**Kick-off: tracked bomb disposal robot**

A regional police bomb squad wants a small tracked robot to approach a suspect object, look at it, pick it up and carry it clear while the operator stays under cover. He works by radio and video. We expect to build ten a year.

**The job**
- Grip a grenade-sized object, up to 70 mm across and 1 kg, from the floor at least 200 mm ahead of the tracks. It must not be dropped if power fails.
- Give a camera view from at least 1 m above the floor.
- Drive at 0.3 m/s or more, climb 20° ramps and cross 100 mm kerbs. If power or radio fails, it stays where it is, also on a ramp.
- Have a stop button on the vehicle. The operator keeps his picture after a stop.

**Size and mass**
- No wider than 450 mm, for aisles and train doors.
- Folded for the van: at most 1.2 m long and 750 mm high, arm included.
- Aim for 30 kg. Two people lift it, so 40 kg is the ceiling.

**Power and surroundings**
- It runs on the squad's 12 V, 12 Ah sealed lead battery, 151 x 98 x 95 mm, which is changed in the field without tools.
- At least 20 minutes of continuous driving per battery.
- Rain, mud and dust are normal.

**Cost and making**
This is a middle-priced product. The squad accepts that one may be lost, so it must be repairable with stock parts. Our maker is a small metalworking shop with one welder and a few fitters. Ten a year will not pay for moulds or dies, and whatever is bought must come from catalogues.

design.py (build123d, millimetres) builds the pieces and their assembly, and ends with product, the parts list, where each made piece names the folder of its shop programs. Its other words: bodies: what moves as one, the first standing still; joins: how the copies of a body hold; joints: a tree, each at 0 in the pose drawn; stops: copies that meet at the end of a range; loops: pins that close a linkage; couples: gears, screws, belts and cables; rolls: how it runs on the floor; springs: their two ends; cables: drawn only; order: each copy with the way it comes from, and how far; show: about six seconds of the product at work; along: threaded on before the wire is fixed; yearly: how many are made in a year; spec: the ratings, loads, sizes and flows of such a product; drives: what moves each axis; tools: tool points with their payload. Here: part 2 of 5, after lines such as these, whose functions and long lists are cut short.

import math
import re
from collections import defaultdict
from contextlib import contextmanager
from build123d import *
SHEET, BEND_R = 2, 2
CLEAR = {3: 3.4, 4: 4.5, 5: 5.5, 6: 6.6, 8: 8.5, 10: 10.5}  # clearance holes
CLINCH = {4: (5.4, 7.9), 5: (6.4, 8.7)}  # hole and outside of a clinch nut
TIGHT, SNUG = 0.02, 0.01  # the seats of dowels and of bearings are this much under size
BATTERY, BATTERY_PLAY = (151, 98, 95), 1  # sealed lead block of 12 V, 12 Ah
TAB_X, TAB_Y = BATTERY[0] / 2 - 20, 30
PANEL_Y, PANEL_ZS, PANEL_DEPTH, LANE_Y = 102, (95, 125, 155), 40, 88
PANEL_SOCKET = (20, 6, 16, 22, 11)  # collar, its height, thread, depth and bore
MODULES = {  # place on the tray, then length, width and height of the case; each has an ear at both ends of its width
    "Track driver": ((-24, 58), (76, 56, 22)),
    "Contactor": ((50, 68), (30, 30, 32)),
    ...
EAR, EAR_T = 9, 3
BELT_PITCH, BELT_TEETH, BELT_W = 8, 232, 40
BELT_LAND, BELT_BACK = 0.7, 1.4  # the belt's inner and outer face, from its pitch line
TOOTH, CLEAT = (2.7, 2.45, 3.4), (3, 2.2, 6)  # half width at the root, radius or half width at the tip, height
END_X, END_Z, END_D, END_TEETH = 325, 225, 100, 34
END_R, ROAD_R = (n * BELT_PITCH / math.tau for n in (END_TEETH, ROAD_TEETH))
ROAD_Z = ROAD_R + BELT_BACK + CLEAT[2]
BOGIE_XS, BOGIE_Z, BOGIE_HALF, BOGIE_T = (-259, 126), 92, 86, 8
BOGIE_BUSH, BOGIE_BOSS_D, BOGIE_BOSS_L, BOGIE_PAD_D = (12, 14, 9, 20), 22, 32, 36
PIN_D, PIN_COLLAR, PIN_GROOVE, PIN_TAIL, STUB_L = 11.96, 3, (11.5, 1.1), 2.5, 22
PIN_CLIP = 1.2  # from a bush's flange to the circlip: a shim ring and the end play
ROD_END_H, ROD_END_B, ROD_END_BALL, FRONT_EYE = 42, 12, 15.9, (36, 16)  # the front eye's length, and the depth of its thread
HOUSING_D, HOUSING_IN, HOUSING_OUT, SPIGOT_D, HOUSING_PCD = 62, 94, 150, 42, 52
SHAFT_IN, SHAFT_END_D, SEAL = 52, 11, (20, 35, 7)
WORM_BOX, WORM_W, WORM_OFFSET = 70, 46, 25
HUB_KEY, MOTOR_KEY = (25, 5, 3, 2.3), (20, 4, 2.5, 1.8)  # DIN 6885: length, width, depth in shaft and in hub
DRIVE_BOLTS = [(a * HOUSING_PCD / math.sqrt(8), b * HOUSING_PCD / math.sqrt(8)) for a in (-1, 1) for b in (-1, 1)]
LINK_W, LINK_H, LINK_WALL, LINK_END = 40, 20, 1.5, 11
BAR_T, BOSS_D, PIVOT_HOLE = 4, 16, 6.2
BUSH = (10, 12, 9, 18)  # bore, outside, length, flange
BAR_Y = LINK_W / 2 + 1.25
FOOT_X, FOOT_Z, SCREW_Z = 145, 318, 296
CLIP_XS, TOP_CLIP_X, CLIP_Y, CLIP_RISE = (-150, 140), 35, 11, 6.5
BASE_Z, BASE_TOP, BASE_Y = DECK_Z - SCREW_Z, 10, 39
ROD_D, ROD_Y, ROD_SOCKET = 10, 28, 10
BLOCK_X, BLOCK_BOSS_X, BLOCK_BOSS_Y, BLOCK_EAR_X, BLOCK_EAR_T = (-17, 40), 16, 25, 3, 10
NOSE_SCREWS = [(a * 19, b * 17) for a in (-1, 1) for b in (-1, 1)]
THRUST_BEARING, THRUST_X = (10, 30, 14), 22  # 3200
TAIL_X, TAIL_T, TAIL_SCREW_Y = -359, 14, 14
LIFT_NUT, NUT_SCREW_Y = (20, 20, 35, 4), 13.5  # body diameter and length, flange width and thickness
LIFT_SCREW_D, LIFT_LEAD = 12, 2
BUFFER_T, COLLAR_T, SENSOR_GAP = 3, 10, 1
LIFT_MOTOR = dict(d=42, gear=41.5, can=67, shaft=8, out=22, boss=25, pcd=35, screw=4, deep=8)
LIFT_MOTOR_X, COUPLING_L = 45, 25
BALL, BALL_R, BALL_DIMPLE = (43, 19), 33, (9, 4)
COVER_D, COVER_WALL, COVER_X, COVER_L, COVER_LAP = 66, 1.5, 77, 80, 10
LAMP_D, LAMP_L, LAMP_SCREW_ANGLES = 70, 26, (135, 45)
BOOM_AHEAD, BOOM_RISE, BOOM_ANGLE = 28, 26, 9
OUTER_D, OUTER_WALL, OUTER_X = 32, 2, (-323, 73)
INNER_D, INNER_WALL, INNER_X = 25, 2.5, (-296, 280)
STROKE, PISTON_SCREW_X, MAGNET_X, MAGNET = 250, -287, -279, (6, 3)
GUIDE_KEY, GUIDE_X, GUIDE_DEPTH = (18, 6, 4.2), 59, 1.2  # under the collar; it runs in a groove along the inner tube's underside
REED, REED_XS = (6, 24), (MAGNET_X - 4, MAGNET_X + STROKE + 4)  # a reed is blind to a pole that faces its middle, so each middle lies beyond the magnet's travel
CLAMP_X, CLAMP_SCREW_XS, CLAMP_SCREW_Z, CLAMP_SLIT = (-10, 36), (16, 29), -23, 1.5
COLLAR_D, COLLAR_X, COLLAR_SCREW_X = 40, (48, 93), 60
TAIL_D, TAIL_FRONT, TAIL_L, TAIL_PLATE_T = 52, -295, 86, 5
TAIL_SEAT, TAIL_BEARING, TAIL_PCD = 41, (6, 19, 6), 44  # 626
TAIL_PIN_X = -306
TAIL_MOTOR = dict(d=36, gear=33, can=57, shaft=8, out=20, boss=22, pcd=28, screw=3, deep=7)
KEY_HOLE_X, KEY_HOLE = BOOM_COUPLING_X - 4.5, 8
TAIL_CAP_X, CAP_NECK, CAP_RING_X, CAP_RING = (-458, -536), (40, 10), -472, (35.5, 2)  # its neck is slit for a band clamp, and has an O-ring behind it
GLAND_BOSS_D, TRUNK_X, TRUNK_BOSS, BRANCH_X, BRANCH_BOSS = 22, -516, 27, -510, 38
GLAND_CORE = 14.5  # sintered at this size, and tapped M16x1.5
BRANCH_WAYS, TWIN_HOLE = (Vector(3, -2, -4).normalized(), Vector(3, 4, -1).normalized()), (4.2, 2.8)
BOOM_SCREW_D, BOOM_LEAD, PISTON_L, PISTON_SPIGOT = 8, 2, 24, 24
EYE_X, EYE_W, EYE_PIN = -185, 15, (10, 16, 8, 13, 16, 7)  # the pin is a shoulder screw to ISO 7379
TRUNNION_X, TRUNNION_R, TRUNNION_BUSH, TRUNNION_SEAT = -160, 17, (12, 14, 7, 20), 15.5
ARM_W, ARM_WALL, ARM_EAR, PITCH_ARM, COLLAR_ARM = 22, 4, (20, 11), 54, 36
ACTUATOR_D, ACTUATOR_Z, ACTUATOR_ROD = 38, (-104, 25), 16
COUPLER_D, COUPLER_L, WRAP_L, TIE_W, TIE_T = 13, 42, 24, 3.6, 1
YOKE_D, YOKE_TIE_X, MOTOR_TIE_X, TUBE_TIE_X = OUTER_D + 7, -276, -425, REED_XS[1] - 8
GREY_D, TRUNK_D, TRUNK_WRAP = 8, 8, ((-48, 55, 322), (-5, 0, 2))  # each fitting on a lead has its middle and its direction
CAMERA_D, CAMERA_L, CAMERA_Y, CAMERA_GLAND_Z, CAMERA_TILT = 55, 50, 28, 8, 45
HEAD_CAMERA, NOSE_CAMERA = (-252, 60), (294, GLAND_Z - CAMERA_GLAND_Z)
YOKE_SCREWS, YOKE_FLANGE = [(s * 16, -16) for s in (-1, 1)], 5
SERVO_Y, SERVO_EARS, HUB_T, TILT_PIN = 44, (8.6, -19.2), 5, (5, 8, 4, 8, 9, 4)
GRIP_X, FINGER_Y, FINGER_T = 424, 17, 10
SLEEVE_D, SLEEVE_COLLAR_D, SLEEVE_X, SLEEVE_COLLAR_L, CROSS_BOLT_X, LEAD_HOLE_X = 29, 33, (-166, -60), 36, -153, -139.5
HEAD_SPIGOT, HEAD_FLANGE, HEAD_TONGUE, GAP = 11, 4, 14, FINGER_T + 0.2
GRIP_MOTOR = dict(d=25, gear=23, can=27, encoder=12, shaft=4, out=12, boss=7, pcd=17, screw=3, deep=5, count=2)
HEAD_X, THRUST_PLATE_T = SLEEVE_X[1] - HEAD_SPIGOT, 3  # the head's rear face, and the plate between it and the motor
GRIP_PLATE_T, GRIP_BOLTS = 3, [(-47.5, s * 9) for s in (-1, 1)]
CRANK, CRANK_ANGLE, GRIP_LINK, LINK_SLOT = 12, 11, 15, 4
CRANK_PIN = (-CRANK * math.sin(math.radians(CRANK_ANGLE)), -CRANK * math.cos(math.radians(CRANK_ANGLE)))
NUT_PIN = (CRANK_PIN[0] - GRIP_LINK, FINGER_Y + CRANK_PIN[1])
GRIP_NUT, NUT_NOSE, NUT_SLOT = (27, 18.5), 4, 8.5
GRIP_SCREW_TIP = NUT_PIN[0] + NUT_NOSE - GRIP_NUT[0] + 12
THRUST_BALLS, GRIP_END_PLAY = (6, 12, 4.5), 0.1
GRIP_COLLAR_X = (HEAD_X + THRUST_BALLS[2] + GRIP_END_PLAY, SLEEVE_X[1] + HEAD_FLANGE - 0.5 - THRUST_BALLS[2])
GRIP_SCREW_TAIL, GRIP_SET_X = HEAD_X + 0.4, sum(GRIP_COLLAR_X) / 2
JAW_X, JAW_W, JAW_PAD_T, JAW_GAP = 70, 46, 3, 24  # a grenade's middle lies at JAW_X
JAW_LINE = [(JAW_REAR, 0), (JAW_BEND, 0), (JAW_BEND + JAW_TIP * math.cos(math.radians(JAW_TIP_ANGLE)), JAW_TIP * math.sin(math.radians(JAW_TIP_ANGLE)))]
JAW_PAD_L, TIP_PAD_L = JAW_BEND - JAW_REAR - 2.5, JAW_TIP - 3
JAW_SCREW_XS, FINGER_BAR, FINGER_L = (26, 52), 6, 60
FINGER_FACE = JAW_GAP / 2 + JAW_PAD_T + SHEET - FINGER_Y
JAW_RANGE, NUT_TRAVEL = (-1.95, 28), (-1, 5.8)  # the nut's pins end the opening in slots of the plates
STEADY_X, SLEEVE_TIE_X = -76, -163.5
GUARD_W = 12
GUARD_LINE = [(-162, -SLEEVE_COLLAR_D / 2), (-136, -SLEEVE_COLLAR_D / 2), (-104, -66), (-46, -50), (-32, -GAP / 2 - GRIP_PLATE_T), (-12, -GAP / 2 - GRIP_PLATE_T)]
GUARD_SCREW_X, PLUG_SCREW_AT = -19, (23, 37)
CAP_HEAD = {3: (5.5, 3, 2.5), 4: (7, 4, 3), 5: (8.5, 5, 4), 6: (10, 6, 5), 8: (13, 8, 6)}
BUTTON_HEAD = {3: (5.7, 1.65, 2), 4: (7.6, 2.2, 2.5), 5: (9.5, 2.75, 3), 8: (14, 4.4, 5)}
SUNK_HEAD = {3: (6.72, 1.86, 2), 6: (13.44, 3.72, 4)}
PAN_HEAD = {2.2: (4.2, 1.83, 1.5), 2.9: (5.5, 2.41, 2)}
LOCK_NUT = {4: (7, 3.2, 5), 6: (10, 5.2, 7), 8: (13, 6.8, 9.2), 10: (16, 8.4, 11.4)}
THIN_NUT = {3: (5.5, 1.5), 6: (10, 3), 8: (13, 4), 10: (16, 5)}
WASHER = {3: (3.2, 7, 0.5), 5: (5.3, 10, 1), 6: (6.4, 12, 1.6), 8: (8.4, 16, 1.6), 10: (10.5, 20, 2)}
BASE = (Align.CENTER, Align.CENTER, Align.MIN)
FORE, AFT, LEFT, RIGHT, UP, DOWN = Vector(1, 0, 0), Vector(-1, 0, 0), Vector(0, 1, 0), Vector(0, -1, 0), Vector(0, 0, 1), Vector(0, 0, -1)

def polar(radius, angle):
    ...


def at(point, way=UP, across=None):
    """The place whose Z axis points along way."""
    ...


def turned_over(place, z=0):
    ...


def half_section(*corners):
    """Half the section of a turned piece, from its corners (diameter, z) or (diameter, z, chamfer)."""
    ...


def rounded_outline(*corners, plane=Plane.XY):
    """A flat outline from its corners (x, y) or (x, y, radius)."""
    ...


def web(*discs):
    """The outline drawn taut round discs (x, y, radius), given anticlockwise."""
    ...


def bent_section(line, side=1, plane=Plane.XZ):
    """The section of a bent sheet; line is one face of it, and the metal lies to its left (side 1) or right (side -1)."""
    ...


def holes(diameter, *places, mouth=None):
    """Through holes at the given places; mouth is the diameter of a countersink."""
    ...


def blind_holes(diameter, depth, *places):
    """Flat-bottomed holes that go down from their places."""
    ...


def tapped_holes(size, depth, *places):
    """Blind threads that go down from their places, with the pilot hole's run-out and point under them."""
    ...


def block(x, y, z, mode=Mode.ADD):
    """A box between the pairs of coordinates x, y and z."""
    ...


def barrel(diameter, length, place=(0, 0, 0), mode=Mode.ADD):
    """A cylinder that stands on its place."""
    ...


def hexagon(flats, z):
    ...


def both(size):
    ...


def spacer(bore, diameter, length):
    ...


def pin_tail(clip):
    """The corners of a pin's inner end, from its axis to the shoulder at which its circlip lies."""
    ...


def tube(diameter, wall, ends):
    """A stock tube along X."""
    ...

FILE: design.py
def guide_rod_ends():
    return TAIL_X + TAIL_T / 2 - ROD_SOCKET + 0.5, FOOT_X + BLOCK_X[0] + ROD_SOCKET - 0.5


def make_guide_rod():
    rear, front = guide_rod_ends()
    with BuildPart() as rod:
        barrel(ROD_D, front - rear)
    return rod.part


def make_stop_buffer():
    with BuildPart() as buffer:
        barrel(20, BUFFER_T)
        holes(ROD_D - 0.3, (0, 0))
    return buffer.part


def make_lift_housing():
    """Carries the lift motor on the foot block's front face, where its origin lies."""
    end, pocket = COVER_X + COVER_LAP, LIFT_MOTOR["d"] + 1
    motor_screws = [at((LIFT_MOTOR_X - 5, *polar(LIFT_MOTOR["pcd"] / 2, a)), FORE) for a in range(0, 360, 90)]
    with BuildPart() as housing:
        with BuildSketch(Plane.YZ):
            RectangleRounded(2 * BLOCK_BOSS_Y, -2 * BASE_Z - 1, 5)
        extrude(amount=COVER_X - 10)
        with Locations((BALL[0], 0, BALL[1])):
            Sphere(BALL_R)
        barrel(COVER_D, COVER_X - LIFT_MOTOR_X, at((LIFT_MOTOR_X, 0, 0), FORE))
        barrel(COVER_D - 2 * COVER_WALL - 0.4, COVER_LAP, at((COVER_X, 0, 0), FORE))
        barrel(THRUST_BEARING[1] - 0.4, BLOCK_X[1] - THRUST_X - THRUST_BEARING[2] - 0.25, at((0, 0, 0), AFT))
        blind_holes(pocket, end - LIFT_MOTOR_X, at((end, 0, 0), FORE))
        holes(LIFT_MOTOR["boss"] + 0.4, at((0, 0, 0), FORE))
        blind_holes(7.6, LIFT_MOTOR_X, *motor_screws)
        holes(CLEAR[4], *motor_screws, *[at((0, y, z), FORE) for y, z in NOSE_SCREWS])
        with BuildSketch(Plane.YZ.offset(LIFT_MOTOR_X)):  # channels for the long screws' heads
            for y, z in NOSE_SCREWS:
                SlotCenterPoint((0, 0), (y, z), 8)
        extrude(amount=end, mode=Mode.SUBTRACT)
        blind_holes(*BALL_DIMPLE, *[Pos(BALL[0], 0, BALL[1]) * at(way * BALL_R, way) for way in (Vector(1, y, 0.8).normalized() for y in both(3))])
        blind_holes(2.3, 12, *[at((COVER_X + COVER_LAP / 2, s * COVER_D / 2, 0), LEFT * s) for s in (-1, 1)])
    return housing.part


def lamp_screw_places(x, radius):
    return [at((x, *polar(radius, a)), (0, *polar(1, a))) for a in LAMP_SCREW_ANGLES]


def make_motor_cover():
    with BuildPart() as cover:
        add(tube(COVER_D, COVER_WALL, (0, COVER_L)))
        holes(CLEAR[3], at((COVER_LAP / 2, 0, 0), LEFT))
        blind_holes(CLEAR[3], 2 * COVER_WALL, *lamp_screw_places(COVER_L - COVER_LAP / 2, COVER_D / 2))
        barrel(12, COVER_D, at((COVER_L / 2, 0, 0), LEFT), Mode.SUBTRACT)  # cable's way out
    return cover.part


# Boom: its pieces lie along X, with the origin on the boom's axis over the pivot, unless they are turned


def make_boom_clamp():
    low, half = -BOOM_RISE - LINK_H / 2, LINK_W / 2
    with BuildPart() as clamp:
        barrel(LINK_W, CLAMP_X[1] - CLAMP_X[0], at((CLAMP_X[0], 0, 0), FORE))
        block(CLAMP_X, both(half), (low, 0))
        holes(OUTER_D + 0.05, at((0, 0, 0), FORE))
        with Locations(at((CLAMP_X[0], 0, 0), FORE)):
            Cone(OUTER_D / 2 + 0.5, OUTER_D / 2 - 0.5, 1, align=BASE, mode=Mode.SUBTRACT)
        block(CLAMP_X, both(CLAMP_SLIT / 2), (low, 0), Mode.SUBTRACT)
        holes(BUSH[1], at((0, 0, -BOOM_RISE), LEFT))
        screws = [at((x, half, CLAMP_SCREW_Z), LEFT) for x in CLAMP_SCREW_XS]
        holes(5, *screws)
        blind_holes(CLEAR[5], half, *screws)
        blind_holes(9.5, 6, *screws)
    return clamp.part


def make_outer_tube():
    with BuildPart() as outer:
        add(tube(OUTER_D, OUTER_WALL, OUTER_X))
        with BuildSketch(Plane.XY):
            with Locations((GUIDE_X, 0)):
                SlotOverall(GUIDE_KEY[0] + 0.1, GUIDE_KEY[1] + 0.04)
        extrude(amount=-OUTER_D, mode=Mode.SUBTRACT)
        holes(3, at((COLLAR_SCREW_X, 0, 0), LEFT))
        barrel(5.1, OUTER_D, at((TAIL_PIN_X, 0, 0), LEFT), Mode.SUBTRACT)
    return outer.part


def guide_groove():
    """The middle, length and width of the inner tube's groove; its rear end meets the key at full stroke."""
    return GUIDE_X - STROKE / 2 + 1, STROKE + GUIDE_KEY[0] + 2, GUIDE_KEY[1] + 0.12


def piston_screw_places():
    return [at((PISTON_SCREW_X, 0, way.Z * INNER_D / 2), way) for way in (UP, DOWN)]


def make_inner_tube():
    middle, length, width = guide_groove()
    with BuildPart() as inner:
        add(tube(INNER_D, INNER_WALL, INNER_X))
        with BuildSketch(Plane.XY.offset(-INNER_D / 2)):
            with Locations((middle, 0)):
                SlotOverall(length, width)
        extrude(amount=GUIDE_DEPTH, mode=Mode.SUBTRACT)
        holes(CLEAR[3], *piston_screw_places(), mouth=SUNK_HEAD[3][0])
        holes(4.2, (GRIP_X + CROSS_BOLT_X, 0))
    return inner.part


def make_guide_key():
    """Lies in the outer tube's slot, where the collar shuts it in."""
    with BuildPart() as key:
        with BuildSketch():
            SlotOverall(*GUIDE_KEY[:2])
        extrude(amount=GUIDE_KEY[2])
    return key.part


def make_boom_buffer():
    with BuildPart() as buffer:
        barrel(OUTER_D - 2 * OUTER_WALL - 2, BUFFER_T)
        holes(14, (0, 0))
    return buffer.part


def piston_threads():
    return [at((0, way.Y * (INNER_D / 2 - INNER_WALL - 0.15), PISTON_SCREW_X - INNER_X[0]), way) for way in (LEFT, RIGHT)]


def magnet_pocket():
    return at((INNER_D / 2 - INNER_WALL - 0.15, 0, MAGNET_X - INNER_X[0]), FORE)


def make_boom_piston():
    """Nut and rear guide of the inner tube, which the shop turns from acetal bar and threads with a bought Tr8x2 tap; Z counts forward from that tube's end."""
    guide, plug = OUTER_D - 2 * OUTER_WALL - 0.3, INNER_D - 2 * INNER_WALL - 0.3
    with BuildPart() as piston:
        revolve(half_section((BOOM_SCREW_D, -PISTON_L), (guide, -PISTON_L, 0.8), (guide, 0), (plug, 0), (plug, PISTON_SPIGOT, 0.8), (8.6, PISTON_SPIGOT), (8.6, -2), (BOOM_SCREW_D, -2)), Axis.Z)
        blind_holes(3, plug / 2, *piston_threads())
        blind_holes(MAGNET[0] + 0.1, MAGNET[1] + 0.5, magnet_pocket())
    return piston.part


def make_boom_collar():
    """Front guide of the inner tube; Z counts forward from the outer tube's end."""
    rear, front = (x - OUTER_X[1] for x in COLLAR_X)
    with BuildPart() as collar:
        revolve(half_section((OUTER_D + 0.1, rear, 0.5), (COLLAR_D, rear, 1.5), (COLLAR_D, front, 3), (INNER_D + 0.25, front, 0.5), (INNER_D + 0.25, 0, 0.5), (OUTER_D + 0.1, 0)), Axis.Z)
        holes(CLEAR[3], at((0, 0, COLLAR_SCREW_X - OUTER_X[1]), FORE))
    return collar.part


def tail_plate_screws():
    return [polar(TAIL_PCD / 2, a) for a in range(45, 360, 90)]


def make_tail_housing():
    """Z counts forward from its front face; X points left and Y up."""
    socket, seat, clip = OUTER_X[0] - TAIL_FRONT, -TAIL_SEAT, -TAIL_SEAT - TAIL_BEARING[2]
    with BuildPart() as housing:
        front = [(TAIL_D, 0, 0.5), (OUTER_D + 0.15, 0, 0.5), (OUTER_D + 0.15, socket), (14, socket), (14, seat)]
        rear = [(19, seat), (19, clip), (20, clip), (20, clip - 1.1), (19, clip - 1.1), (19, clip - 3, 0.4), (35, clip - 3), (35, -TAIL_L, 0.3), (TAIL_D, -TAIL_L, 0.5)]
        revolve(half_section(*front, *rear), Axis.Z)
        blind_holes(5, 14, at((TAIL_D / 2, 0, TAIL_PIN_X - TAIL_FRONT), FORE))
        blind_holes(KEY_HOLE, 12, at((TAIL_D / 2, 0, KEY_HOLE_X - TAIL_FRONT), FORE))  # a ball-ended key reaches the coupling through here
        tapped_holes(3, 7, *[(x, y, 0) for x, y in YOKE_SCREWS], *[at((x, y, -TAIL_L), DOWN) for x, y in tail_plate_screws()])
    return housing.part


def make_tail_motor_plate():
    with BuildPart() as plate:
        barrel(TAIL_D, TAIL_PLATE_T)
        holes(TAIL_MOTOR["boss"] + 0.3, (0, 0))
        holes(CLEAR[3], *tail_plate_screws(), *[polar(TAIL_MOTOR["pcd"] / 2, a) for a in range(0, 360, 90)])
    return plate.part


def cap_gland_places():
    """The trunk's gland, then the two for the branches."""
    return [at((TRUNK_X, 0, -TRUNK_BOSS), DOWN)] + [at(Vector(BRANCH_X, 0, 0) + way * BRANCH_BOSS, way, way.cross(FORE)) for way in BRANCH_WAYS]


def make_tail_cap():
    """Covers the encoder, its plug and the joints of the trunk's branches; it is sealed on the motor's can."""
    (mouth, end), bore, neck = TAIL_CAP_X, TAIL_MOTOR["d"] / 2 + 0.1, TAIL_CAP_X[0] - CAP_NECK[1]
    glands = list(zip(cap_gland_places(), (TRUNK_BOSS, BRANCH_BOSS, BRANCH_BOSS)))
    with BuildPart() as cap:
        revolve(rounded_outline((mouth, 0), (mouth, CAP_NECK[0] / 2), (neck, CAP_NECK[0] / 2), (neck, 22, 1), (neck - 24, 22.5, 40), (end, 21, 17), (end, 0)), Axis.X)
        for place, length in glands:
            barrel(GLAND_BOSS_D, length - 8, turned_over(place))
        revolve(rounded_outline((mouth, 0), (mouth, bore + 0.6), (mouth - 1, bore), (end + 2.5, bore, 14.5), (end + 2.5, 0)), Axis.X, mode=Mode.SUBTRACT)
        barrel(TAIL_MOTOR["d"] + 1.45 * CAP_RING[1], 1.4 * CAP_RING[1], at((CAP_RING_X - 0.7 * CAP_RING[1], 0, 0), FORE), Mode.SUBTRACT)
        for y, z in ((1.5, TAIL_D), (TAIL_D, 1.5)):
            block((neck + 1, mouth), both(y / 2), both(z / 2), Mode.SUBTRACT)
        for place, length in glands:
            blind_holes(GLAND_CORE, length - 8, place)
    return cap.part


def ear_screws(bore):
    return [at((x, ARM_EAR[0] / 2, -bore / 2 - ARM_WALL - 5), LEFT) for x in both(ARM_W / 4)]


def side_clamp(bore, reach):
    """A slit ring along X, with two screws through the ears under it, and an arm that reaches to the right."""
    radius = bore / 2 + ARM_WALL
    with BuildPart() as clamp:
        with BuildSketch(Plane.YZ) as outline:
            Circle(radius)
            Rectangle(reach, ARM_W, align=(Align.MAX, Align.CENTER))
            Rectangle(ARM_EAR[0], radius + ARM_EAR[1], align=(Align.CENTER, Align.MAX))
            fillet([v for v in outline.vertices() if abs(Vector(v).length - radius) < 1e-3 and abs(v.Y) > 1], 4.5)
        extrude(amount=ARM_W / 2, both=True)
        holes(bore + 0.05, at((0, 0, 0), FORE))
        with Locations(at((-ARM_W / 2, 0, 0), FORE)):
            Cone(bore / 2 + 0.5, bore / 2 - 0.5, 1, align=BASE, mode=Mode.SUBTRACT)
        block(both(ARM_W), both(CLAMP_SLIT / 2), (-2 * radius, 0), Mode.SUBTRACT)
        holes(5, *ear_screws(bore))
        blind_holes(CLEAR[5], ARM_EAR[0] / 2, *ear_screws(bore))
    return clamp.part


def make_pitch_arm():
    blank = side_clamp(OUTER_D, PITCH_ARM)
    with BuildPart() as arm:
        add(blank)
        tapped_holes(EYE_PIN[2], EYE_PIN[3] + 3, at((0, -PITCH_ARM, 0), RIGHT))
    return arm.part


def make_actuator_collar():
    blank = side_clamp(ACTUATOR_D, COLLAR_ARM)
    with BuildPart() as collar:
        add(blank)
        blind_holes(TRUNNION_BUSH[0], TRUNNION_SEAT, at((0, -COLLAR_ARM, 0), RIGHT))
    return collar.part


def trunnion_clip():
    return -2 * (BAR_Y + BAR_T + 1) - PIN_CLIP


def make_trunnion_pin():
    """Z counts from the face of the collar into which it is pressed."""
    seat = TRUNNION_BUSH[0] + 0.04
    with BuildPart() as pin:
        revolve(half_section(*pin_tail(trunnion_clip()), (PIN_D, 0), (seat, 1.5), (seat, TRUNNION_SEAT, 0.8), (0, TRUNNION_SEAT)), Axis.Z)
    return pin.part


def make_camera_yoke():
    x, z = HEAD_CAMERA
    near, far, ears = CAMERA_Y + 0.4, CAMERA_Y + HUB_T + 0.4, SERVO_Y - 2.5
    cheek = near + TILT_PIN[1] - 0.9
    with BuildPart() as yoke:
        barrel(YOKE_D, x + 12 - TAIL_FRONT, at((TAIL_FRONT, 0, 0), FORE))
        with BuildSketch(Plane.YZ.offset(TAIL_FRONT)):
            for y, low in YOKE_SCREWS:
                SlotCenterPoint((y / 2, low / 2), (y, low), 8)
        extrude(amount=YOKE_FLANGE)
        for arm in ([(-9, 15), (-16, 5), (-cheek, 28, 12), (-cheek, z + 12), (-near, z + 12), (-near, 30, 8)], [(9, 15), (16, 5), (ears, 28, 12), (ears, z + 13), (far, z + 13), (far, 32, 8)]):
            extrude(rounded_outline(*arm, plane=Plane.YZ.offset(x - 12)), 24)
        fillet(yoke.edges().filter_by(Axis.Y).filter_by_position(Axis.Z, z + 11, z + 14), 8)
        holes(OUTER_D + 0.4, at((0, 0, 0), FORE))
        block([REED_XS[0] + end for end in both(REED[1] / 2 + 0.5)], (0, YOKE_D / 2), both(REED[0] / 2 + 0.3), Mode.SUBTRACT)  # window for the reed switch
        blind_holes(CLEAR[3], YOKE_FLANGE, *[at((TAIL_FRONT, y, low), AFT) for y, low in YOKE_SCREWS])
        blind_holes(TILT_PIN[0] + 0.3, cheek - near, at((x, -cheek, z), RIGHT))
        block((x - 6.4, x + 6.4), (far, ears), (z - 17, z + 6.4), Mode.SUBTRACT)
        blind_holes(1.7, ears - far, *[at((x, ears, z + offset), LEFT) for offset in SERVO_EARS])
    return yoke.part


def make_tilt_hub():
    """Screws into the camera's side and is glued on the servo's spline."""
    with BuildPart() as hub:
        revolve(half_section((0, -7), (4, -7, 0.5), (4, -1.5), (3, -1.5), (3, 0), (10, 0, 0.3), (10, HUB_T, 0.3), (0, HUB_T)), Axis.Z)
        blind_holes(4.85, 3.2, (0, 0, HUB_T))
    return hub.part


# Gripper: turned pieces have Z forward, X left and Y up, and count from the fingers' pivots


def make_gripper_sleeve():
    rear, front = SLEEVE_X
    collar = rear + SLEEVE_COLLAR_L
    with BuildPart() as sleeve:
        revolve(half_section((INNER_D + 0.15, rear, 0.5), (SLEEVE_COLLAR_D, rear, 1), (SLEEVE_COLLAR_D, collar), (SLEEVE_D, collar + 2), (SLEEVE_D, front), (INNER_D + 0.15, front, 0.4)), Axis.Z)
        holes(4.2, at((0, 0, CROSS_BOLT_X), LEFT))
        holes(CLEAR[3], at((0, 0, front - HEAD_SPIGOT / 2), FORE))
        barrel(6, SLEEVE_D, at((0, 0, LEAD_HOLE_X), FORE), Mode.SUBTRACT)
        barrel(3, SLEEVE_D, at((0, 0, STEADY_X), LEFT), Mode.SUBTRACT)
    return sleeve.part


def make_gripper_head():
    shoulder = SLEEVE_X[1]
    face, bore = shoulder + HEAD_FLANGE, THRUST_BALLS[1] + 0.2
    with BuildPart() as head:
        outside = [(bore, HEAD_X), (INNER_D, HEAD_X, 0.5), (INNER_D, shoulder), (SLEEVE_D, shoulder), (SLEEVE_D, face + HEAD_TONGUE)]
        revolve(half_section(*outside, (6.5, face + HEAD_TONGUE), (6.5, face - 0.5), (bore, face - 0.5)), Axis.Z)
        for side in (-1, 1):
            block(both(SLEEVE_D), (side * GAP / 2, side * SLEEVE_D), (face, 0), Mode.SUBTRACT)
        holes(3.2, (0, 8.5), (0, -8.5))
        holes(3, at((0, 0, shoulder - HEAD_SPIGOT / 2), FORE))
        holes(4.2, *[at((y, 0, x), LEFT) for x, y in GRIP_BOLTS])
    return head.part


def make_thrust_plate():
    """Shuts the rear thrust bearing into the head, and centres the motor by its boss."""
    with BuildPart() as plate:
        barrel(INNER_D - 0.4, THRUST_PLATE_T)
        holes(GRIP_MOTOR["boss"] + 0.1, (0, 0))
        holes(3.2, *[(0, y) for y in both(GRIP_MOTOR["pcd"] / 2)])
    return plate.part


def make_grip_screw():
    """Its hollow tail sits on the motor's shaft, and its collar holds the set screw."""
    tail, (rear, front), tip = GRIP_SCREW_TAIL, GRIP_COLLAR_X, GRIP_SCREW_TIP
    with BuildPart() as screw:
        revolve(half_section((0, tail), (6, tail, 0.3), (6, rear), (10, rear), (10, front), (6, front), (6, tip - 18), (4.6, tip - 18), (4.6, tip - 16), (6, tip - 16), (6, tip, 0.8), (0, tip)), Axis.Z)
        blind_holes(GRIP_MOTOR["shaft"] + 0.02, 10, at((0, 0, tail), DOWN))
        barrel(3, 6, at((0, 0, GRIP_SET_X), FORE), Mode.SUBTRACT)
    return screw.part


def make_grip_nut():
    """X counts from its pins."""
    rear = NUT_NOSE - GRIP_NUT[0]
    with BuildPart() as nut:
        block((rear, NUT_NOSE), both(GRIP_NUT[1] / 2), both(FINGER_T / 2))
        block((NUT_NOSE - NUT_SLOT, NUT_NOSE), both(GRIP_NUT[1]), both(LINK_SLOT / 2), Mode.SUBTRACT)
        holes(3 - TIGHT, *[(0, y) for y in both(NUT_PIN[1])])
        tapped_holes(6, 14.5, at((rear, 0, 0), AFT))
    return nut.part


def make_gripper_plate():
    with BuildPart() as plate:
        rear = SLEEVE_X[1] + HEAD_FLANGE + 3.5
        right = [(rear, -SLEEVE_D / 2, 2), (-22, -SLEEVE_D / 2, 10), (-6, -FINGER_Y - 6.5, 6), (7, -FINGER_Y - 6.5, 6)]
        extrude(rounded_outline(*right, *[(x, -y, r) for x, y, r in right[::-1]]), GRIP_PLATE_T)
        holes(4.2, *GRIP_BOLTS, (0, FINGER_Y), (0, -FINGER_Y))
        holes(3, (GUARD_SCREW_X, 0))
        with BuildSketch():
            with Locations(*[(NUT_PIN[0] + sum(NUT_TRAVEL) / 2, y) for y in both(NUT_PIN[1])]):
                SlotOverall(NUT_TRAVEL[1] - NUT_TRAVEL[0] + 3, 3.6)
        extrude(amount=GRIP_PLATE_T, mode=Mode.SUBTRACT)
    return plate.part


def make_finger():
    """The origin is its pivot; the crank is forked for the link."""
    with BuildPart() as finger:
        with BuildSketch() as outline:
            add(web((0, 0, 7), (*CRANK_PIN, 4.5)))
            add(rounded_outline((0, FINGER_FACE), (FINGER_L, FINGER_FACE), (FINGER_L, FINGER_FACE + FINGER_BAR, 4), (0, FINGER_FACE + FINGER_BAR)))
            fillet(outline.vertices().sort_by_distance((7, FINGER_FACE, 0))[0], 2.5)
        extrude(amount=FINGER_T / 2, both=True)
        with Locations(Rot(0, 0, -CRANK_ANGLE)):
            block(both(CRANK), (-2 * CRANK, -CRANK / 2), both(LINK_SLOT / 2), Mode.SUBTRACT)
        holes(6.02, (0, 0))
        holes(3 - TIGHT, CRANK_PIN)
        holes(CLEAR[3], *[at((x, 0, 0), LEFT) for x in JAW_SCREW_XS])
    return finger.part


def make_finger_sleeve():
    return spacer(4.1, 5.97, GAP)


def make_grip_link():
    with BuildPart() as link:
        extrude(web((0, 0, 3.5), (GRIP_LINK, 0, 3.5)), 3)
        holes(3.05, (0, 0), (GRIP_LINK, 0))
    return link.part


def make_jaw_plate():
    """X counts from the finger's pivot, and Z inward from its face."""
    with BuildPart() as plate:
        extrude(bent_section(JAW_LINE), JAW_W / 2, both=True)
        holes(3, *[(x, 0) for x in JAW_SCREW_XS])
    return plate.part


def jaw_pad(length):
    with BuildPart() as pad:
        block((0, length), both(JAW_W / 2), (0, JAW_PAD_T))
    return pad.part


def make_jaw_pad():
    return jaw_pad(JAW_PAD_L)


def make_tip_pad():
    return jaw_pad(TIP_PAD_L)


def plug_screw_places():
    """On the guard's rear leg, facing forward."""
    top, low = (Vector(x, 0, z) for x, z in GUARD_LINE[1:3])
    way = (low - top).normalized()
    return [at(top + way * distance, way.cross(LEFT), way) for distance in PLUG_SCREW_AT]


def make_gripper_guard():
    with BuildPart() as guard:
        extrude(bent_section(GUARD_LINE, -1), GUARD_W / 2, both=True)
        blind_holes(CLEAR[4], SHEET, (CROSS_BOLT_X, 0, GUARD_LINE[0][1]))
        blind_holes(CLEAR[3], SHEET, (GUARD_SCREW_X, 0, GUARD_LINE[-1][1]), *plug_screw_places())
    return guard.part


# Bought pieces


def standard_sizes(name):
    return [float(n) for n in re.findall(r"[\d.]+", name.split()[-1])]


def make_screw(name):
    kind, (d, length) = name.split()[0], standard_sizes(name)
    head, height, socket = {"ISO4762": CAP_HEAD, "ISO7380": BUTTON_HEAD, "ISO10642": SUNK_HEAD, "TAPPING": PAN_HEAD}.get(kind, {}).get(d, (d, 0, d / 2))
    top = 0 if kind == "ISO10642" else height
    crown = {
        "ISO4762": [(d, 0), (head, 0), (head, height, d / 12)],
        "ISO7380": [(d, 0), (head, 0), (head, 0.15 * height), (0.85 * head, 0.55 * height), (0.55 * head, height)],
        "TAPPING": [(d, 0), (head, 0), (head, 0.55 * height), (0.65 * head, height)],
        "ISO10642": [(d, -height), (head, 0)],
        "ISO4026": [(d, 0)],
    }[kind]
    tip = [(0.2 * d, -length), (d, 0.8 * d - length)] if kind == "TAPPING" else [(d, -length, min(0.12 * d, 0.6))]
    with BuildPart() as screw:
        revolve(half_section((0, -length), *tip, *crown, (0, top)), Axis.Z)
        extrude(hexagon(socket, top), -0.55 * (height or d), mode=Mode.SUBTRACT)
    return screw.part


def hex_nut(d, flats, height, crown=0):
    with BuildPart() as nut:
        extrude(hexagon(flats, 0), height)
        chamfered = [(0.98 * flats, 0), (1.16 * flats, 0.05 * flats), (1.16 * flats, height - 0.05 * flats), (0.98 * flats, height)]
        revolve(half_section((0, 0), *chamfered, (0, height)), Axis.Z, mode=Mode.INTERSECT)
        if crown:
            revolve(half_section((0, height), (0.94 * flats, height), (0.8 * flats, crown), (0, crown)), Axis.Z)
        holes(d, (0, 0))
    return nut.part


def make_nut(name):
    d = standard_sizes(name)[0]
    return hex_nut(d, *(LOCK_NUT if name.startswith("ISO10511") else THIN_NUT)[d])


def ring(bore, diameter, length):
    with BuildPart() as part:
        barrel(diameter, length)
        holes(bore, (0, 0))
    return part.part


def make_washer(name):
    return ring(*WASHER[standard_sizes(name)[0]])


def make_pin(name):
    d, length = standard_sizes(name)
    with BuildPart() as pin:
        revolve(half_section((0, 0), (d, 0, d / 10), (d, length, d / 10), (0, length)), Axis.Z)
    return pin.part


def make_inner_ring(bore, diameter, width):
    return ring(bore, bore + 0.32 * (diameter - bore), width)


def make_outer_ring(bore, diameter, width):
    shield, inner = diameter - 0.3 * (diameter - bore), bore + 0.32 * (diameter - bore) + 0.1
    with BuildPart() as outer:
        revolve(half_section((inner, 0.3), (shield, 0.3), (shield, 0), (diameter, 0), (diameter, width), (shield, width), (shield, width - 0.3), (inner, width - 0.3)), Axis.Z)
    return outer.part


def make_thrust_ring(inner):
    """The inner ring, which sits on the shaft, is drawn with the balls and their cage."""
    bore, diameter, height = THRUST_BALLS
    with BuildPart() as washer:
        barrel(*((diameter - 0.2, height - 1.3) if inner else (diameter, 1.3, (0, 0, height - 1.3))))
        holes(bore if inner else bore + 0.2, (0, 0))
    return washer.part


def make_flanged_bush(bore, diameter, length, flange):
    with BuildPart() as bush:
        revolve(half_section((bore + 0.03, 1, 0.5), (flange, 1), (flange, 0), (diameter, 0), (diameter, 1 - length, 0.3), (bore + 0.03, 1 - length)), Axis.Z)
    return bush.part


def make_shoulder_screw(d, length, thread, reach, head, height):
    with BuildPart() as screw:
        revolve(half_section((0, -reach), (thread, -reach, 0.5), (thread, -2), (0.78 * thread, -2), (0.78 * thread, 0), (d - 0.02, 0), (d - 0.02, length), (head, length), (head, length + height, 0.6), (0, length + height)), Axis.Z)
        extrude(hexagon(d / 2, length + height), -0.6 * height, mode=Mode.SUBTRACT)
    return screw.part


def make_circlip(bore, diameter, gap):
    with BuildPart() as clip:
        add(ring(bore, diameter, 1))
        block(both(gap / 2), (-diameter, 0), (0, 1), Mode.SUBTRACT)
    return clip.part


def make_key(length, width, *_):
    with BuildPart() as key:
        with BuildSketch():
            SlotOverall(length, width)
        extrude(amount=width)
    return key.part


def make_shaft_seal():
    bore, diameter, width = SEAL
    with BuildPart() as seal:
        revolve(half_section((bore + 3, 0), (diameter, 0, 0.5), (diameter, width, 0.5), (diameter - 4, width), (diameter - 4, 2), (bore + 4, 2), (bore + 4, width - 0.4), (bore + 3, width - 0.4), (bore, 5), (bore + 3, 2)), Axis.Z)
    return seal.part

def track_path():
    """The belt's pitch line, anticlockwise seen from the right: for each corner wheel its centre and radius, the angles at which the belt meets and leaves it, and the run that follows."""
    wheels = [(-END_X, END_Z, END_R), (BOGIE_XS[0] - BOGIE_HALF, ROAD_Z, ROAD_R), (BOGIE_XS[1] + BOGIE_HALF, ROAD_Z, ROAD_R), (END_X, END_Z, END_R)]
    pairs = list(zip(wheels, wheels[1:] + wheels[:1]))
    leaves = [math.atan2(b[1] - a[1], b[0] - a[0]) - math.acos((a[2] - b[2]) / math.dist(a[:2], b[:2])) for a, b in pairs]
    return [(*a, leaves[k - 1], leaves[k - 1] + (leaves[k] - leaves[k - 1]) % math.tau, math.sqrt(math.dist(a[:2], b[:2]) ** 2 - (a[2] - b[2]) ** 2)) for k, (a, b) in enumerate(pairs)]


def track_point(distance, height):
    """The point that lies so far along the belt and so far outside its pitch line."""
    for x, z, radius, meets, leaves, run in track_path():
        wrap = radius * (leaves - meets)
        if distance <= wrap + run:
            angle, straight = meets + min(distance, wrap) / radius, max(distance - wrap, 0)
            return x + (radius + height) * math.cos(angle) - straight * math.sin(angle), z + (radius + height) * math.sin(angle) + straight * math.cos(angle)
        distance -= wrap + run


def tooth_places():
    length = sum(radius * (leaves - meets) + run for _, _, radius, meets, leaves, run in track_path())
    return [(k + 0.5) * length / BELT_TEETH for k in range(BELT_TEETH)]


def make_track():
    (root, radius, height), (foot, top, rise) = TOOTH, CLEAT
    outside = Wire.make_polygon([track_point(s + u, BELT_BACK + h) for s in tooth_places()[::2] for u, h in ((-foot, 0), (-top, rise), (top, rise), (foot, 0))])
    teeth = [[track_point(s + u, -BELT_LAND - h) for u, h in ((-root, 0), (-radius, height - radius), (0, height), (radius, height - radius), (root, 0))] for s in tooth_places()]
    inside = []
    for tooth, following in zip(teeth, teeth[1:] + teeth[:1]):
        inside += [Edge.make_line(*tooth[:2]), Edge.make_three_point_arc(*tooth[1:4]), Edge.make_line(*tooth[3:]), Edge.make_line(tooth[4], following[0])]
    with BuildPart() as track:
        extrude(Face(outside, [Wire(inside)]), BELT_W / 2, both=True)
    return track.part


def make_track_motor():
    """Worm gear motor with a flange on both faces and a brake on its tail; Z is its output's axis, and the motor points along X."""
    worm = at((-WORM_BOX / 2, -WORM_OFFSET, 0), FORE)
    with BuildPart() as case:
        Box(WORM_BOX, WORM_BOX, WORM_W)
        fillet(case.edges().filter_by(Axis.Z), 14)
        barrel(44, WORM_BOX + 12, worm)
        revolve(worm * half_section((0, 76), (64, 76, 2), (64, 86), (60, 86), (60, 180, 4), (46, 180), (46, 205, 1), (0, 205)), Axis(worm.position, FORE))
        block((128, 140), (-WORM_OFFSET, 16), both(9))  # terminals and suppressor
        holes(20.2, (0, 0))
        for way in (UP, DOWN):
            blind_holes(SPIGOT_D + 0.05, 2.5, at(way * (WORM_W / 2), way))
            blind_holes(5, 12, *[at((x, y, way.Z * WORM_W / 2), way) for x, y in DRIVE_BOLTS])
    return case.part


def make_track_motor_output():
    with BuildPart() as sleeve:
        Cylinder(10, WORM_W - 5)
        holes(SHAFT_END_D, (0, 0))
        block((0, SHAFT_END_D / 2 + MOTOR_KEY[3]), both(MOTOR_KEY[1] / 2), both(WORM_W), Mode.SUBTRACT)
    return sleeve.part


def make_rod_end(female=False):
    """Its bore runs along Z, its stud or its tapped shank along X."""
    (length, depth), shank = FRONT_EYE, at((0, 0, 0), FORE)
    with BuildPart() as eye:
        Cylinder(12, 9)
        fillet(eye.edges().filter_by(GeomType.CIRCLE), 1.3)
        if female:
            revolve(shank * half_section((0, 10), (8, 10), (12.5, 15), (12.5, length), (0, length)), Axis.X)
            extrude(shank * hexagon(13, length), -5)
            blind_holes(8, depth, shank * Pos(0, 0, length))
        else:
            barrel(8, ROD_END_H - 10, shank * Pos(0, 0, 10))
        Sphere(ROD_END_BALL / 2 + 0.03, mode=Mode.SUBTRACT)
    return eye.part


def make_rod_end_ball():
    with BuildPart() as ball:
        Sphere(ROD_END_BALL / 2)
        Box(ROD_END_H, ROD_END_H, ROD_END_B, mode=Mode.INTERSECT)
        holes(8.02, (0, 0))
    return ball.part


def motor_holes(pcd, count=4):
    return [(*polar(pcd / 2, 360 * k / count), 0) for k in range(count)]


def make_gear_motor(d, gear, can, shaft, boss, pcd, screw, deep, count=4, encoder=14, **_):
    """Its face lies on Z = 0 and its shaft points up."""
    end = -gear - can
    with BuildPart() as motor:
        revolve(half_section((0, 2.5), (boss, 2.5), (boss, 0), (d, 0, 0.4), (d, -gear, 0.4), (d - 1.2, -gear), (d - 1.2, -gear - 0.5), (d - 0.2, -gear - 0.5), (d - 0.2, end, 1), (0.9 * d, end), (0.9 * d, end - encoder, 1), (0, end - encoder)), Axis.Z)
        blind_holes(shaft + 0.2, deep + 2.5, (0, 0, 2.5))
        blind_holes(screw, deep, *motor_holes(pcd, count))
    return motor.part


def make_gear_motor_shaft(shaft, out, deep, **_):
    with BuildPart() as part:
        revolve(half_section((0, -deep), (shaft, -deep), (shaft, out, 0.4), (0, out)), Axis.Z)
        block((shaft * 3 / 8, shaft), both(shaft), (out * 0.3, out), Mode.SUBTRACT)
    return part.part


def make_coupling(bore):
    """Jaw coupling with clamp hubs: bore at Z = 0, and 8 for the motor's shaft at the other end."""
    # Each hub is clamped on its shaft before the two are plugged together; they are drawn as one piece
    with BuildPart() as coupling:
        revolve(half_section((bore, 0), (20, 0, 0.5), (20, 9), (18, 9), (18, 16), (20, 16), (20, COUPLING_L, 0.5), (bore, COUPLING_L)), Axis.Z)
        blind_holes(8, COUPLING_L / 2, (0, 0, COUPLING_L))
    return coupling.part


def make_lift_screw():
    """Z counts forward from the thrust bearing's shoulder."""
    tail, width = TAIL_X - FOOT_X - THRUST_X, THRUST_BEARING[2]
    with BuildPart() as screw:
        revolve(half_section((0, tail - 6), (8, tail - 6, 0.5), (8, tail + 10), (LIFT_SCREW_D, tail + 10, 1), (LIFT_SCREW_D, 0), (10, 0), (10, width + 12, 0.6), (8, width + 12), (8, width + 26, 0.5), (0, width + 26)), Axis.Z)
    return screw.part


def make_lift_nut():
    diameter, length, flange, thickness = LIFT_NUT
    with BuildPart() as nut:
        barrel(flange, thickness)
        block(both(flange), both(diameter / 2 + 1), (0, thickness), Mode.INTERSECT)
        barrel(diameter, length, at((0, 0, 0), DOWN))
        holes(LIFT_SCREW_D, (0, 0))
        blind_holes(CLEAR[4], thickness, *[(x, 0, thickness) for x in both(NUT_SCREW_Y)])
    return nut.part


def make_boom_screw():
    """Z counts forward from its bearing's shoulder."""
    with BuildPart() as screw:
        revolve(half_section((0, -28), (6, -28, 0.5), (6, 0), (BOOM_SCREW_D, 0), (BOOM_SCREW_D, STROKE + 50, 1), (0, STROKE + 50)), Axis.Z)
    return screw.part


def lamp_threads():
    return [at((*polar(COVER_D / 2 - COVER_WALL - 0.15, a), -COVER_LAP / 2), (*polar(1, a), 0), UP) for a in LAMP_SCREW_ANGLES]


def make_lamp():
    """Z counts forward from the cover's end, X points left; its lens is ribbed."""
    spigot = COVER_D - 2 * COVER_WALL - 0.3
    with BuildPart() as lamp:
        revolve(rounded_outline((25, -COVER_LAP), (spigot / 2, -COVER_LAP), (spigot / 2, 0), (LAMP_D / 2, 0, 1.5), (LAMP_D / 2, LAMP_L, 6), (0, LAMP_L), (0, LAMP_L - 9), (25, LAMP_L - 9), plane=Plane.XZ), Axis.Z)
        with BuildSketch(Plane.XY.offset(LAMP_L)):
            with GridLocations(9, 0, 5, 1):
                Rectangle(2.5, LAMP_D)
            with GridLocations(0, 9, 1, 5):
                Rectangle(LAMP_D, 2.5)
            Circle(LAMP_D / 2 - 8, mode=Mode.INTERSECT)
        extrude(amount=-1.2, mode=Mode.SUBTRACT)
        blind_holes(3, 8, *lamp_threads())
    return lamp.part


def actuator_motor_place():
    return at((0, 0, -61), (-polar(1, 25)[0], 0, -polar(1, 25)[1]), LEFT)


def make_actuator():
    """Z runs up its rod and X forward, from the point where its collar holds it."""
    low, top = ACTUATOR_Z
    motor = actuator_motor_place()
    with BuildPart() as case:
        revolve(rounded_outline((0, low), (ACTUATOR_D / 2, low, 8), (ACTUATOR_D / 2, top - 12), (12, top), (0, top), plane=Plane.XZ), Axis.Z)
        revolve(motor * half_section((0, 0), (24, 0), (24, 46), (50, 54, 2), (50, 72), (0, 72)), Axis(motor.position, motor.z_axis.direction))
        blind_holes(ACTUATOR_ROD + 0.1, top - low - 5, (0, 0, top))
    return case.part


def make_actuator_flange():
    with BuildPart() as flange:
        revolve(half_section((0, 72), (54, 72, 1), (54, 78, 0.3), (0, 78)), Axis.Z)
        with Locations((0, 0, 78)), PolarLocations(25, 4, 45):  # heads of the screws that hold the motor
            Cylinder(1.6, 2.5, align=BASE)
    return flange.part


def make_actuator_motor():
    with BuildPart() as can:
        revolve(half_section((0, 78), (46, 78), (46, 104, 5), (14, 104), (14, 108, 1), (0, 108)), Axis.Z)
    return can.part


def make_actuator_rod():
    """The origin is its eye."""
    with BuildPart() as rod:
        barrel(ACTUATOR_ROD, 132, at((0, 0, -8), DOWN))
        barrel(20, EYE_W, at((0, -EYE_W / 2, 0), LEFT))
        for side in (-1, 1):
            block(both(ACTUATOR_ROD), (side * EYE_W / 2, side * ACTUATOR_ROD), (-17, 0), Mode.SUBTRACT)
        holes(EYE_PIN[0] + 0.05, at((0, 0, 0), LEFT))
    return rod.part


def make_camera():
    """It looks along X, and has an M4 boss on each side."""
    half, radius = CAMERA_L / 2, CAMERA_D / 2
    with BuildPart() as camera:
        revolve(rounded_outline((-half, 0), (-half, radius, 9), (half, radius, 3), (half, radius - 5), (half - 4, radius - 5), (half - 4, 0)), Axis.X)
        barrel(14, 2 * CAMERA_Y, at((0, -CAMERA_Y, 0), LEFT))
        blind_holes(4, 10, at((0, CAMERA_Y, 0), LEFT), at((0, -CAMERA_Y, 0), RIGHT))
    return camera.part


def make_camera_window():
    """The lens in a ring of infrared lamps."""
    with BuildPart() as window:
        barrel(CAMERA_D - 10, 1.5)
        revolve(half_section((0, 1.5), (18, 1.5), (18, 3.5), (13, 3.5), (13, 2.5), (0, 3.2)), Axis.Z)
        with PolarLocations(16, 12):
            Cylinder(2.5, 3, align=BASE)
    return window.part


def make_camera_gland():
    with BuildPart() as gland:
        revolve(half_section((4.2, 0), (16, 0), (16, 10), (20, 10), (20, 26, 3), (4.2, 26)), Axis.Z)
    return gland.part


def make_servo():
    """Z is its output's axis, from the ears' underside; the case's longer end lies at -X."""
    with BuildPart() as case:
        block((-16.7, 6.1), both(6.1), (-15.9, 6.8))
        block((-21.4, 10.8), both(6.1), (0, 2.5))
        barrel(11.6, 10.8)
        holes(2.3, *[(x, 0) for x in SERVO_EARS])
        blind_holes(4.9, 6, (0, 0, 10.8))
    return case.part


def make_servo_output():
    with BuildPart() as spline:
        barrel(4.8, 9, (0, 0, 4.8))
    return spline.part


def make_gripper_plug():
    """Sealed connector; it lies under the guard's face, with X along the guard."""
    with BuildPart() as plug:
        block((-7, PLUG_SCREW_AT[1] - PLUG_SCREW_AT[0] + 9), both(12), (-24, 0))
        fillet(plug.edges().filter_by(Axis.Z), 5)
        blind_holes(3, 7, (0, 0, 0), (PLUG_SCREW_AT[1] - PLUG_SCREW_AT[0], 0, 0))
    return plug.part


def make_cable_clip():
    """The screw's hole is the origin; the cable runs along X, and snaps in from above."""
    with BuildPart() as clip:
        block(both(7), (-CLIP_Y, 5), (0, 2))
        barrel(2 * CLIP_RISE, 14, at((-7, -CLIP_Y, CLIP_RISE), FORE))
        holes(8.6, at((0, -CLIP_Y, CLIP_RISE), FORE))
        block(both(7), (-CLIP_Y - 3, -CLIP_Y + 3), (CLIP_RISE, 2 * CLIP_RISE), Mode.SUBTRACT)
        holes(CLEAR[3], (0, 0))
    return clip.part


def make_gland(thread, flats, bore, spread=0):
    """With a spread its insert has two holes."""
    with BuildPart() as gland:
        extrude(hexagon(flats, 0), 4)
        revolve(half_section((0, -8), (thread, -8, 0.8), (thread, 6), (flats, 6), (flats, 20, 3), (0, 20)), Axis.Z)
        holes(bore, *{(x, 0) for x in both(spread)})
    return gland.part


def make_trunk_plug():
    """Angled; Z counts from its socket's face, and the cable leaves along X."""
    with BuildPart() as plug:
        revolve(half_section((0, -8), (11, -8, 0.5), (11, 0), (20, 0, 0.5), (20, 12, 0.5), (18, 12), (18, 34, 3), (0, 34)), Axis.Z)
        barrel(15, 36, at((0, 0, 24), FORE))
        block((0, 6.5), both(1), (-4, 0))  # key
    return plug.part


def make_trunk_socket():
    body, height = make_panel_body(*PANEL_SOCKET), PANEL_SOCKET[1]
    with BuildPart() as keyed:
        add(body)
        block((0, 6.6), both(1.05), (height - 4.5, height), Mode.SUBTRACT)
    return keyed.part


def make_coupler():
    """A sealed plug in its socket, with the coupling ring in the middle."""
    half = [(COUPLER_D, 5, 0.5), (COUPLER_D - 1.5, 5), (COUPLER_D - 1.5, 7), (COUPLER_D, 7, 0.5), (COUPLER_D, COUPLER_L / 2 - 5), (9, COUPLER_L / 2), (4, COUPLER_L / 2)]
    with BuildPart() as coupler:
        revolve(half_section(*half, *[(d, -z, *chamfer) for d, z, *chamfer in half[::-1]]), Axis.Z)
    return coupler.part


def beside(diameter, other, angle):
    """A disc (x, y, radius) that lies against a tube of that diameter."""
    return (*polar((diameter + other) / 2, angle), other / 2)


def make_tie(diameter, *discs, tail=0, droop=0, width=TIE_W):
    """Drawn tight round a tube along Z and the discs beside it, given anticlockwise; its head stands on top."""
    bundle = [(0, 0, diameter / 2), *discs]
    band = web(*[(x, y, r + TIE_T) for x, y, r in bundle]) - web(*bundle) if discs else Circle(diameter / 2 + TIE_T) - Circle(diameter / 2)
    head = diameter / 2 + TIE_T / 2
    with BuildPart() as tie:
        extrude(band, width / 2, both=True)
        block((-4, 0), (head - 0.3, head + 4), both(width / 2 + 0.7))
        if tail:
            with Locations(Pos(-2, head + 2) * Rot(-droop, 0, 0)):
                Box(1, tail - 2, width, align=(Align.CENTER, Align.MIN, Align.CENTER))
    return tie.part


def make_tape_wrap():
    with BuildPart() as wrap:
        revolve(half_section((GREY_D, -WRAP_L / 2), (GREY_D + 4, -WRAP_L / 2, 1.5), (GREY_D + 4, WRAP_L / 2, 1.5), (GREY_D, WRAP_L / 2)), Axis.Z)
    return wrap.part


def make_band_clamp():
    """Z runs along its bore; the worm's housing lies at X."""
    radius, width = CAP_NECK[0] / 2, CAP_NECK[1] - 1
    with BuildPart() as clamp:
        add(ring(2 * radius, 2 * radius + 1.4, width))
        block((radius + 0.3, radius + 3), both(7), (0, width))
        barrel(8, 22, at((radius + 5, -9, width / 2), LEFT))
    return clamp.part


def make_o_ring(bore, cord):
    with BuildPart() as seal:
        Torus((bore + cord) / 2, cord / 2)
    return seal.part


def make_rod(diameter, length):
    with BuildPart() as rod:
        revolve(half_section((0, 0), (diameter, 0, 0.2), (diameter, length, 0.2), (0, length)), Axis.Z)
    return rod.part


def make_hole_plug():
    with BuildPart() as plug:
        revolve(half_section((0, -6), (KEY_HOLE, -6, 0.8), (KEY_HOLE, 0), (KEY_HOLE + 3, 0), (KEY_HOLE + 3, 1.5, 0.8), (0, 1.5)), Axis.Z)
    return plug.part


def make_boss_cap():
    """Z counts outward from the boss's inner end."""
    with BuildPart() as cap:
        revolve(half_section((0, -9), (BOGIE_BOSS_D + 2, -9, 1), (BOGIE_BOSS_D + 2, 8), (BOGIE_BOSS_D - 0.5, 8), (BOGIE_BOSS_D - 0.5, -8), (0, -8)), Axis.Z)
    return cap.part


def make_thumb_screw():
    with BuildPart() as screw:
        revolve(half_section((0, -16), (5, -16, 0.6), (5, 0), (10, 0), (10, 7.5), (20, 7.5, 0.5), (20, 11.5, 0.5), (0, 11.5)), Axis.Z)
    return screw.part


def make_fuse_holder():
    """The panel's face is Z = 0; the cap unscrews with its fuse."""
    with BuildPart() as holder:
        revolve(half_section((0, -PANEL_DEPTH), (13, -PANEL_DEPTH), (13, -13), (16, -13), (16, 0), (20, 0), (20, 3), (17, 3), (17, 14, 1), (0, 14)), Axis.Z)
    return holder.part


def make_breaker():
    """Goes in from behind the panel, whose face is Z = 0."""
    with BuildPart() as breaker:
        block(both(8), both(15), (-PANEL_DEPTH, -SHEET))
        revolve(half_section((0, -SHEET), (12, -SHEET), (12, 8, 0.8), (8, 8), (8, 14, 1), (0, 14)), Axis.Z)
    return breaker.part


def make_battery():
    length, width, height = BATTERY
    with BuildPart() as battery:
        Box(length, width, height, align=BASE)
        fillet(battery.edges().filter_by(Axis.Z), 3)
        for y in both(TAB_Y):  # 6.3 mm tabs
            block((-TAB_X - 6, -TAB_X + 6), (y - 3.2, y + 3.2), (height, height + 4))
    return battery.part


def make_module(name):
    """A potted case with an ear at each side and a row of terminals on top."""
    length, width, height = MODULES[name][1]
    with BuildPart() as module:
        Box(length, width, height, align=BASE)
        fillet(module.edges().filter_by(Axis.Z), 2)
        Box(10, width + 2 * EAR, EAR_T, align=BASE)
        holes(CLEAR[3], *[(0, y) for y in both((width + EAR) / 2)])
        with Locations((0, 0, height)):
            Box(length - 6, width - 6, 4, align=BASE)
    return module.part


def make_panel_body(collar, height, thread, depth, stem, catch=False):
    """The fixed part of a panel switch or socket; the panel's face is Z = 0."""
    with BuildPart() as body:
        revolve(half_section((0, -depth), (thread - 3, -depth), (thread - 3, -13), (thread, -13), (thread, 0), (collar, 0), (collar, height, 1), (0, height)), Axis.Z)
        blind_holes(stem + 0.2, height + 8, (0, 0, height))
        if catch:
            blind_holes(stem + 3.2, 3.2, (0, 0, -4.8))
    return body.part


def make_stop_head():
    with BuildPart() as head:
        revolve(rounded_outline((0, -2), (8, -2), (8, 20), (20, 20, 1.5), (20, 39, 9), (0, 39), plane=Plane.XZ), Axis.Z)
    return head.part


def make_switch_knob():
    with BuildPart() as knob:
        revolve(rounded_outline((0, -7), (7.5, -7), (7.5, -5), (6, -5), (6, 25), (15, 25, 2), (14, 58, 8), (0, 58), plane=Plane.XZ), Axis.Z)
        for side in (-1, 1):
            block(both(20), (side * 6, side * 20), (44, 60), Mode.SUBTRACT)
    return knob.part


def make_aerial(base, base_length, rod, length):
    """On a bulkhead stud."""
    with BuildPart() as aerial:
        revolve(half_section((0, -12), (6, -12), (6, 0), (base, 0), (base, base_length), (rod, base_length + 6), (rod, length, rod / 4), (0, length)), Axis.Z)
    return aerial.part


def make_limit_sensor():
    with BuildPart() as sensor:
        revolve(half_section((0, -30), (8, -30, 0.5), (8, 0, 0.5), (0, 0)), Axis.Z)
    return sensor.part


def make_breather():
    """Lets out what the battery gives off on charge."""
    with BuildPart() as plug:
        extrude(hexagon(17, 0), 3)
        revolve(half_section((0, -8), (12, -8, 0.8), (12, 3), (16, 3), (16, 6, 1), (0, 6)), Axis.Z)
        blind_holes(7, 12, at((0, 0, -8), DOWN))
        holes(1.5, at((0, 0, 4), FORE))
    return plug.part


def make_stop_collar():
    with BuildPart() as collar:
        add(ring(ROD_D, 20, COLLAR_T))
        barrel(5, 20, at((0, 0, COLLAR_T / 2), FORE), Mode.SUBTRACT)
    return collar.part


def make_grommet(hole, bore, wall):
    """The wall's outer face is Z = 0."""
    with BuildPart() as grommet:
        revolve(half_section((bore, 1.5), (hole + 3, 1.5, 0.6), (hole + 3, 0), (hole, 0), (hole, -wall), (hole + 1.5, -wall), (hole + 1.5, -wall - 1), (bore, -wall - 1)), Axis.Z)
    return grommet.part


def make_clinch_nut(d):
    shank, diameter = CLINCH[d]
    with BuildPart() as nut:
        revolve(half_section((d, -0.9), (shank, -0.9), (shank, 0), (diameter, 0), (diameter, 2), (d, 2)), Axis.Z)
    return nut.part


# Layout: each copy is placed once, in the order of assembly
# Every screw in metal that has no lock nut goes in with medium thread lock, which also seals the threads that pass into the hull.
# Drive housings, glands, aerials, sensors and panel switches are bedded in sealant, and so are the lift motor's housing, cover, grommet and lamp.
# Neither is listed as a join. The gap round the grip screw's neck is packed with waterproof grease

PLACES, BODIES, JOINS, JOINTS, STOPS, LOOPS, COUPLES, DRIVES, SPRINGS = defaultdict(list), defaultdict(list), [], [], [], [], [], [], []
BENCHES = [[]]
SIDES = {"right": RIGHT, "left": LEFT}


def xyz(point):
    return [round(c, 3) for c in Vector(point)]


def spot(frame, *point):
    return (frame * Pos(*point)).position


def heading(frame, way=UP):
    return spot(frame, way) - frame.position


def upright(x, y, z, angle=0):
    """The place of a flat piece that stands between the two y."""
    return at((x, max(y), z), RIGHT) * Rot(0, 0, angle)


def fit(piece, body, *places, way=None, travel=30, join=None, **how):
    """Places copies on a body and puts them in, each along its own Z axis unless a way is given."""
    copies, steps = [], defaultdict(list)
    for place in places:
        PLACES[piece].append(place)
        copies.append(f"{piece}-{len(PLACES[piece])}")
        steps[tuple(xyz(way or heading(place)))].append(copies[-1])
    BODIES[body] += copies
    JOINS.extend([copy, other, join[0]] for copy in copies for other in (join or [])[1:])
    BENCHES[-1] += [{"put": put, **(how or {"from": list(side), "travel": travel})} for side, put in steps.items()]
    return copies


def fit_unit(fixed, moving, place, moving_place=None, **how):
    """Puts in the fixed and the moving part of a bought unit, each (piece, body), in one step."""
    copies = fit(*fixed, place, **how) + fit(*moving, moving_place or place, **how)
    BENCHES[-1].pop()
    BENCHES[-1][-1]["put"] = copies
    return copies


def fit_bearing(size, housing, shaft, place, **how):
    """housing and shaft are the bodies of its two rings."""
    return fit_unit((f"Bearing {size} outer ring", housing), (f"Bearing {size} inner ring", shaft), place, **how)


def screws(name, body, *places):
    return fit(name, body, *places, travel=standard_sizes(name)[-1] + 2)


def path(*moves):
    return {"path": [xyz(move) for move in moves]}


@contextmanager
def bench(name, *moves):
    """What is fitted inside this block is built aside, and then put in as one; the moves lead from its place outward."""
    BENCHES.append([])
    yield
    steps = BENCHES.pop()
    BENCHES[-1] += [{"group": name, "steps": steps}, {"put": ["@" + name], **path(*moves)}]


def joint(name, kind, on, moves, point, axis=LEFT, **more):
    JOINTS.append({"name": name, "type": kind, "on": on, "moves": moves, "at": xyz(point), "axis": xyz(axis), **more})


def loop(first, second, point, axis=LEFT):
    LOOPS.append({"between": [first, second], "at": xyz(point), "axis": xyz(axis)})


def stop(name, value, first, second):
    STOPS.append({"joint": name, "at": value, "between": [first, second]})


def drive(name, by, rated, peak, speed, **more):
    DRIVES.append({"joint": name, "by": by, "rated": rated, "peak": peak, "speed": speed, **more})
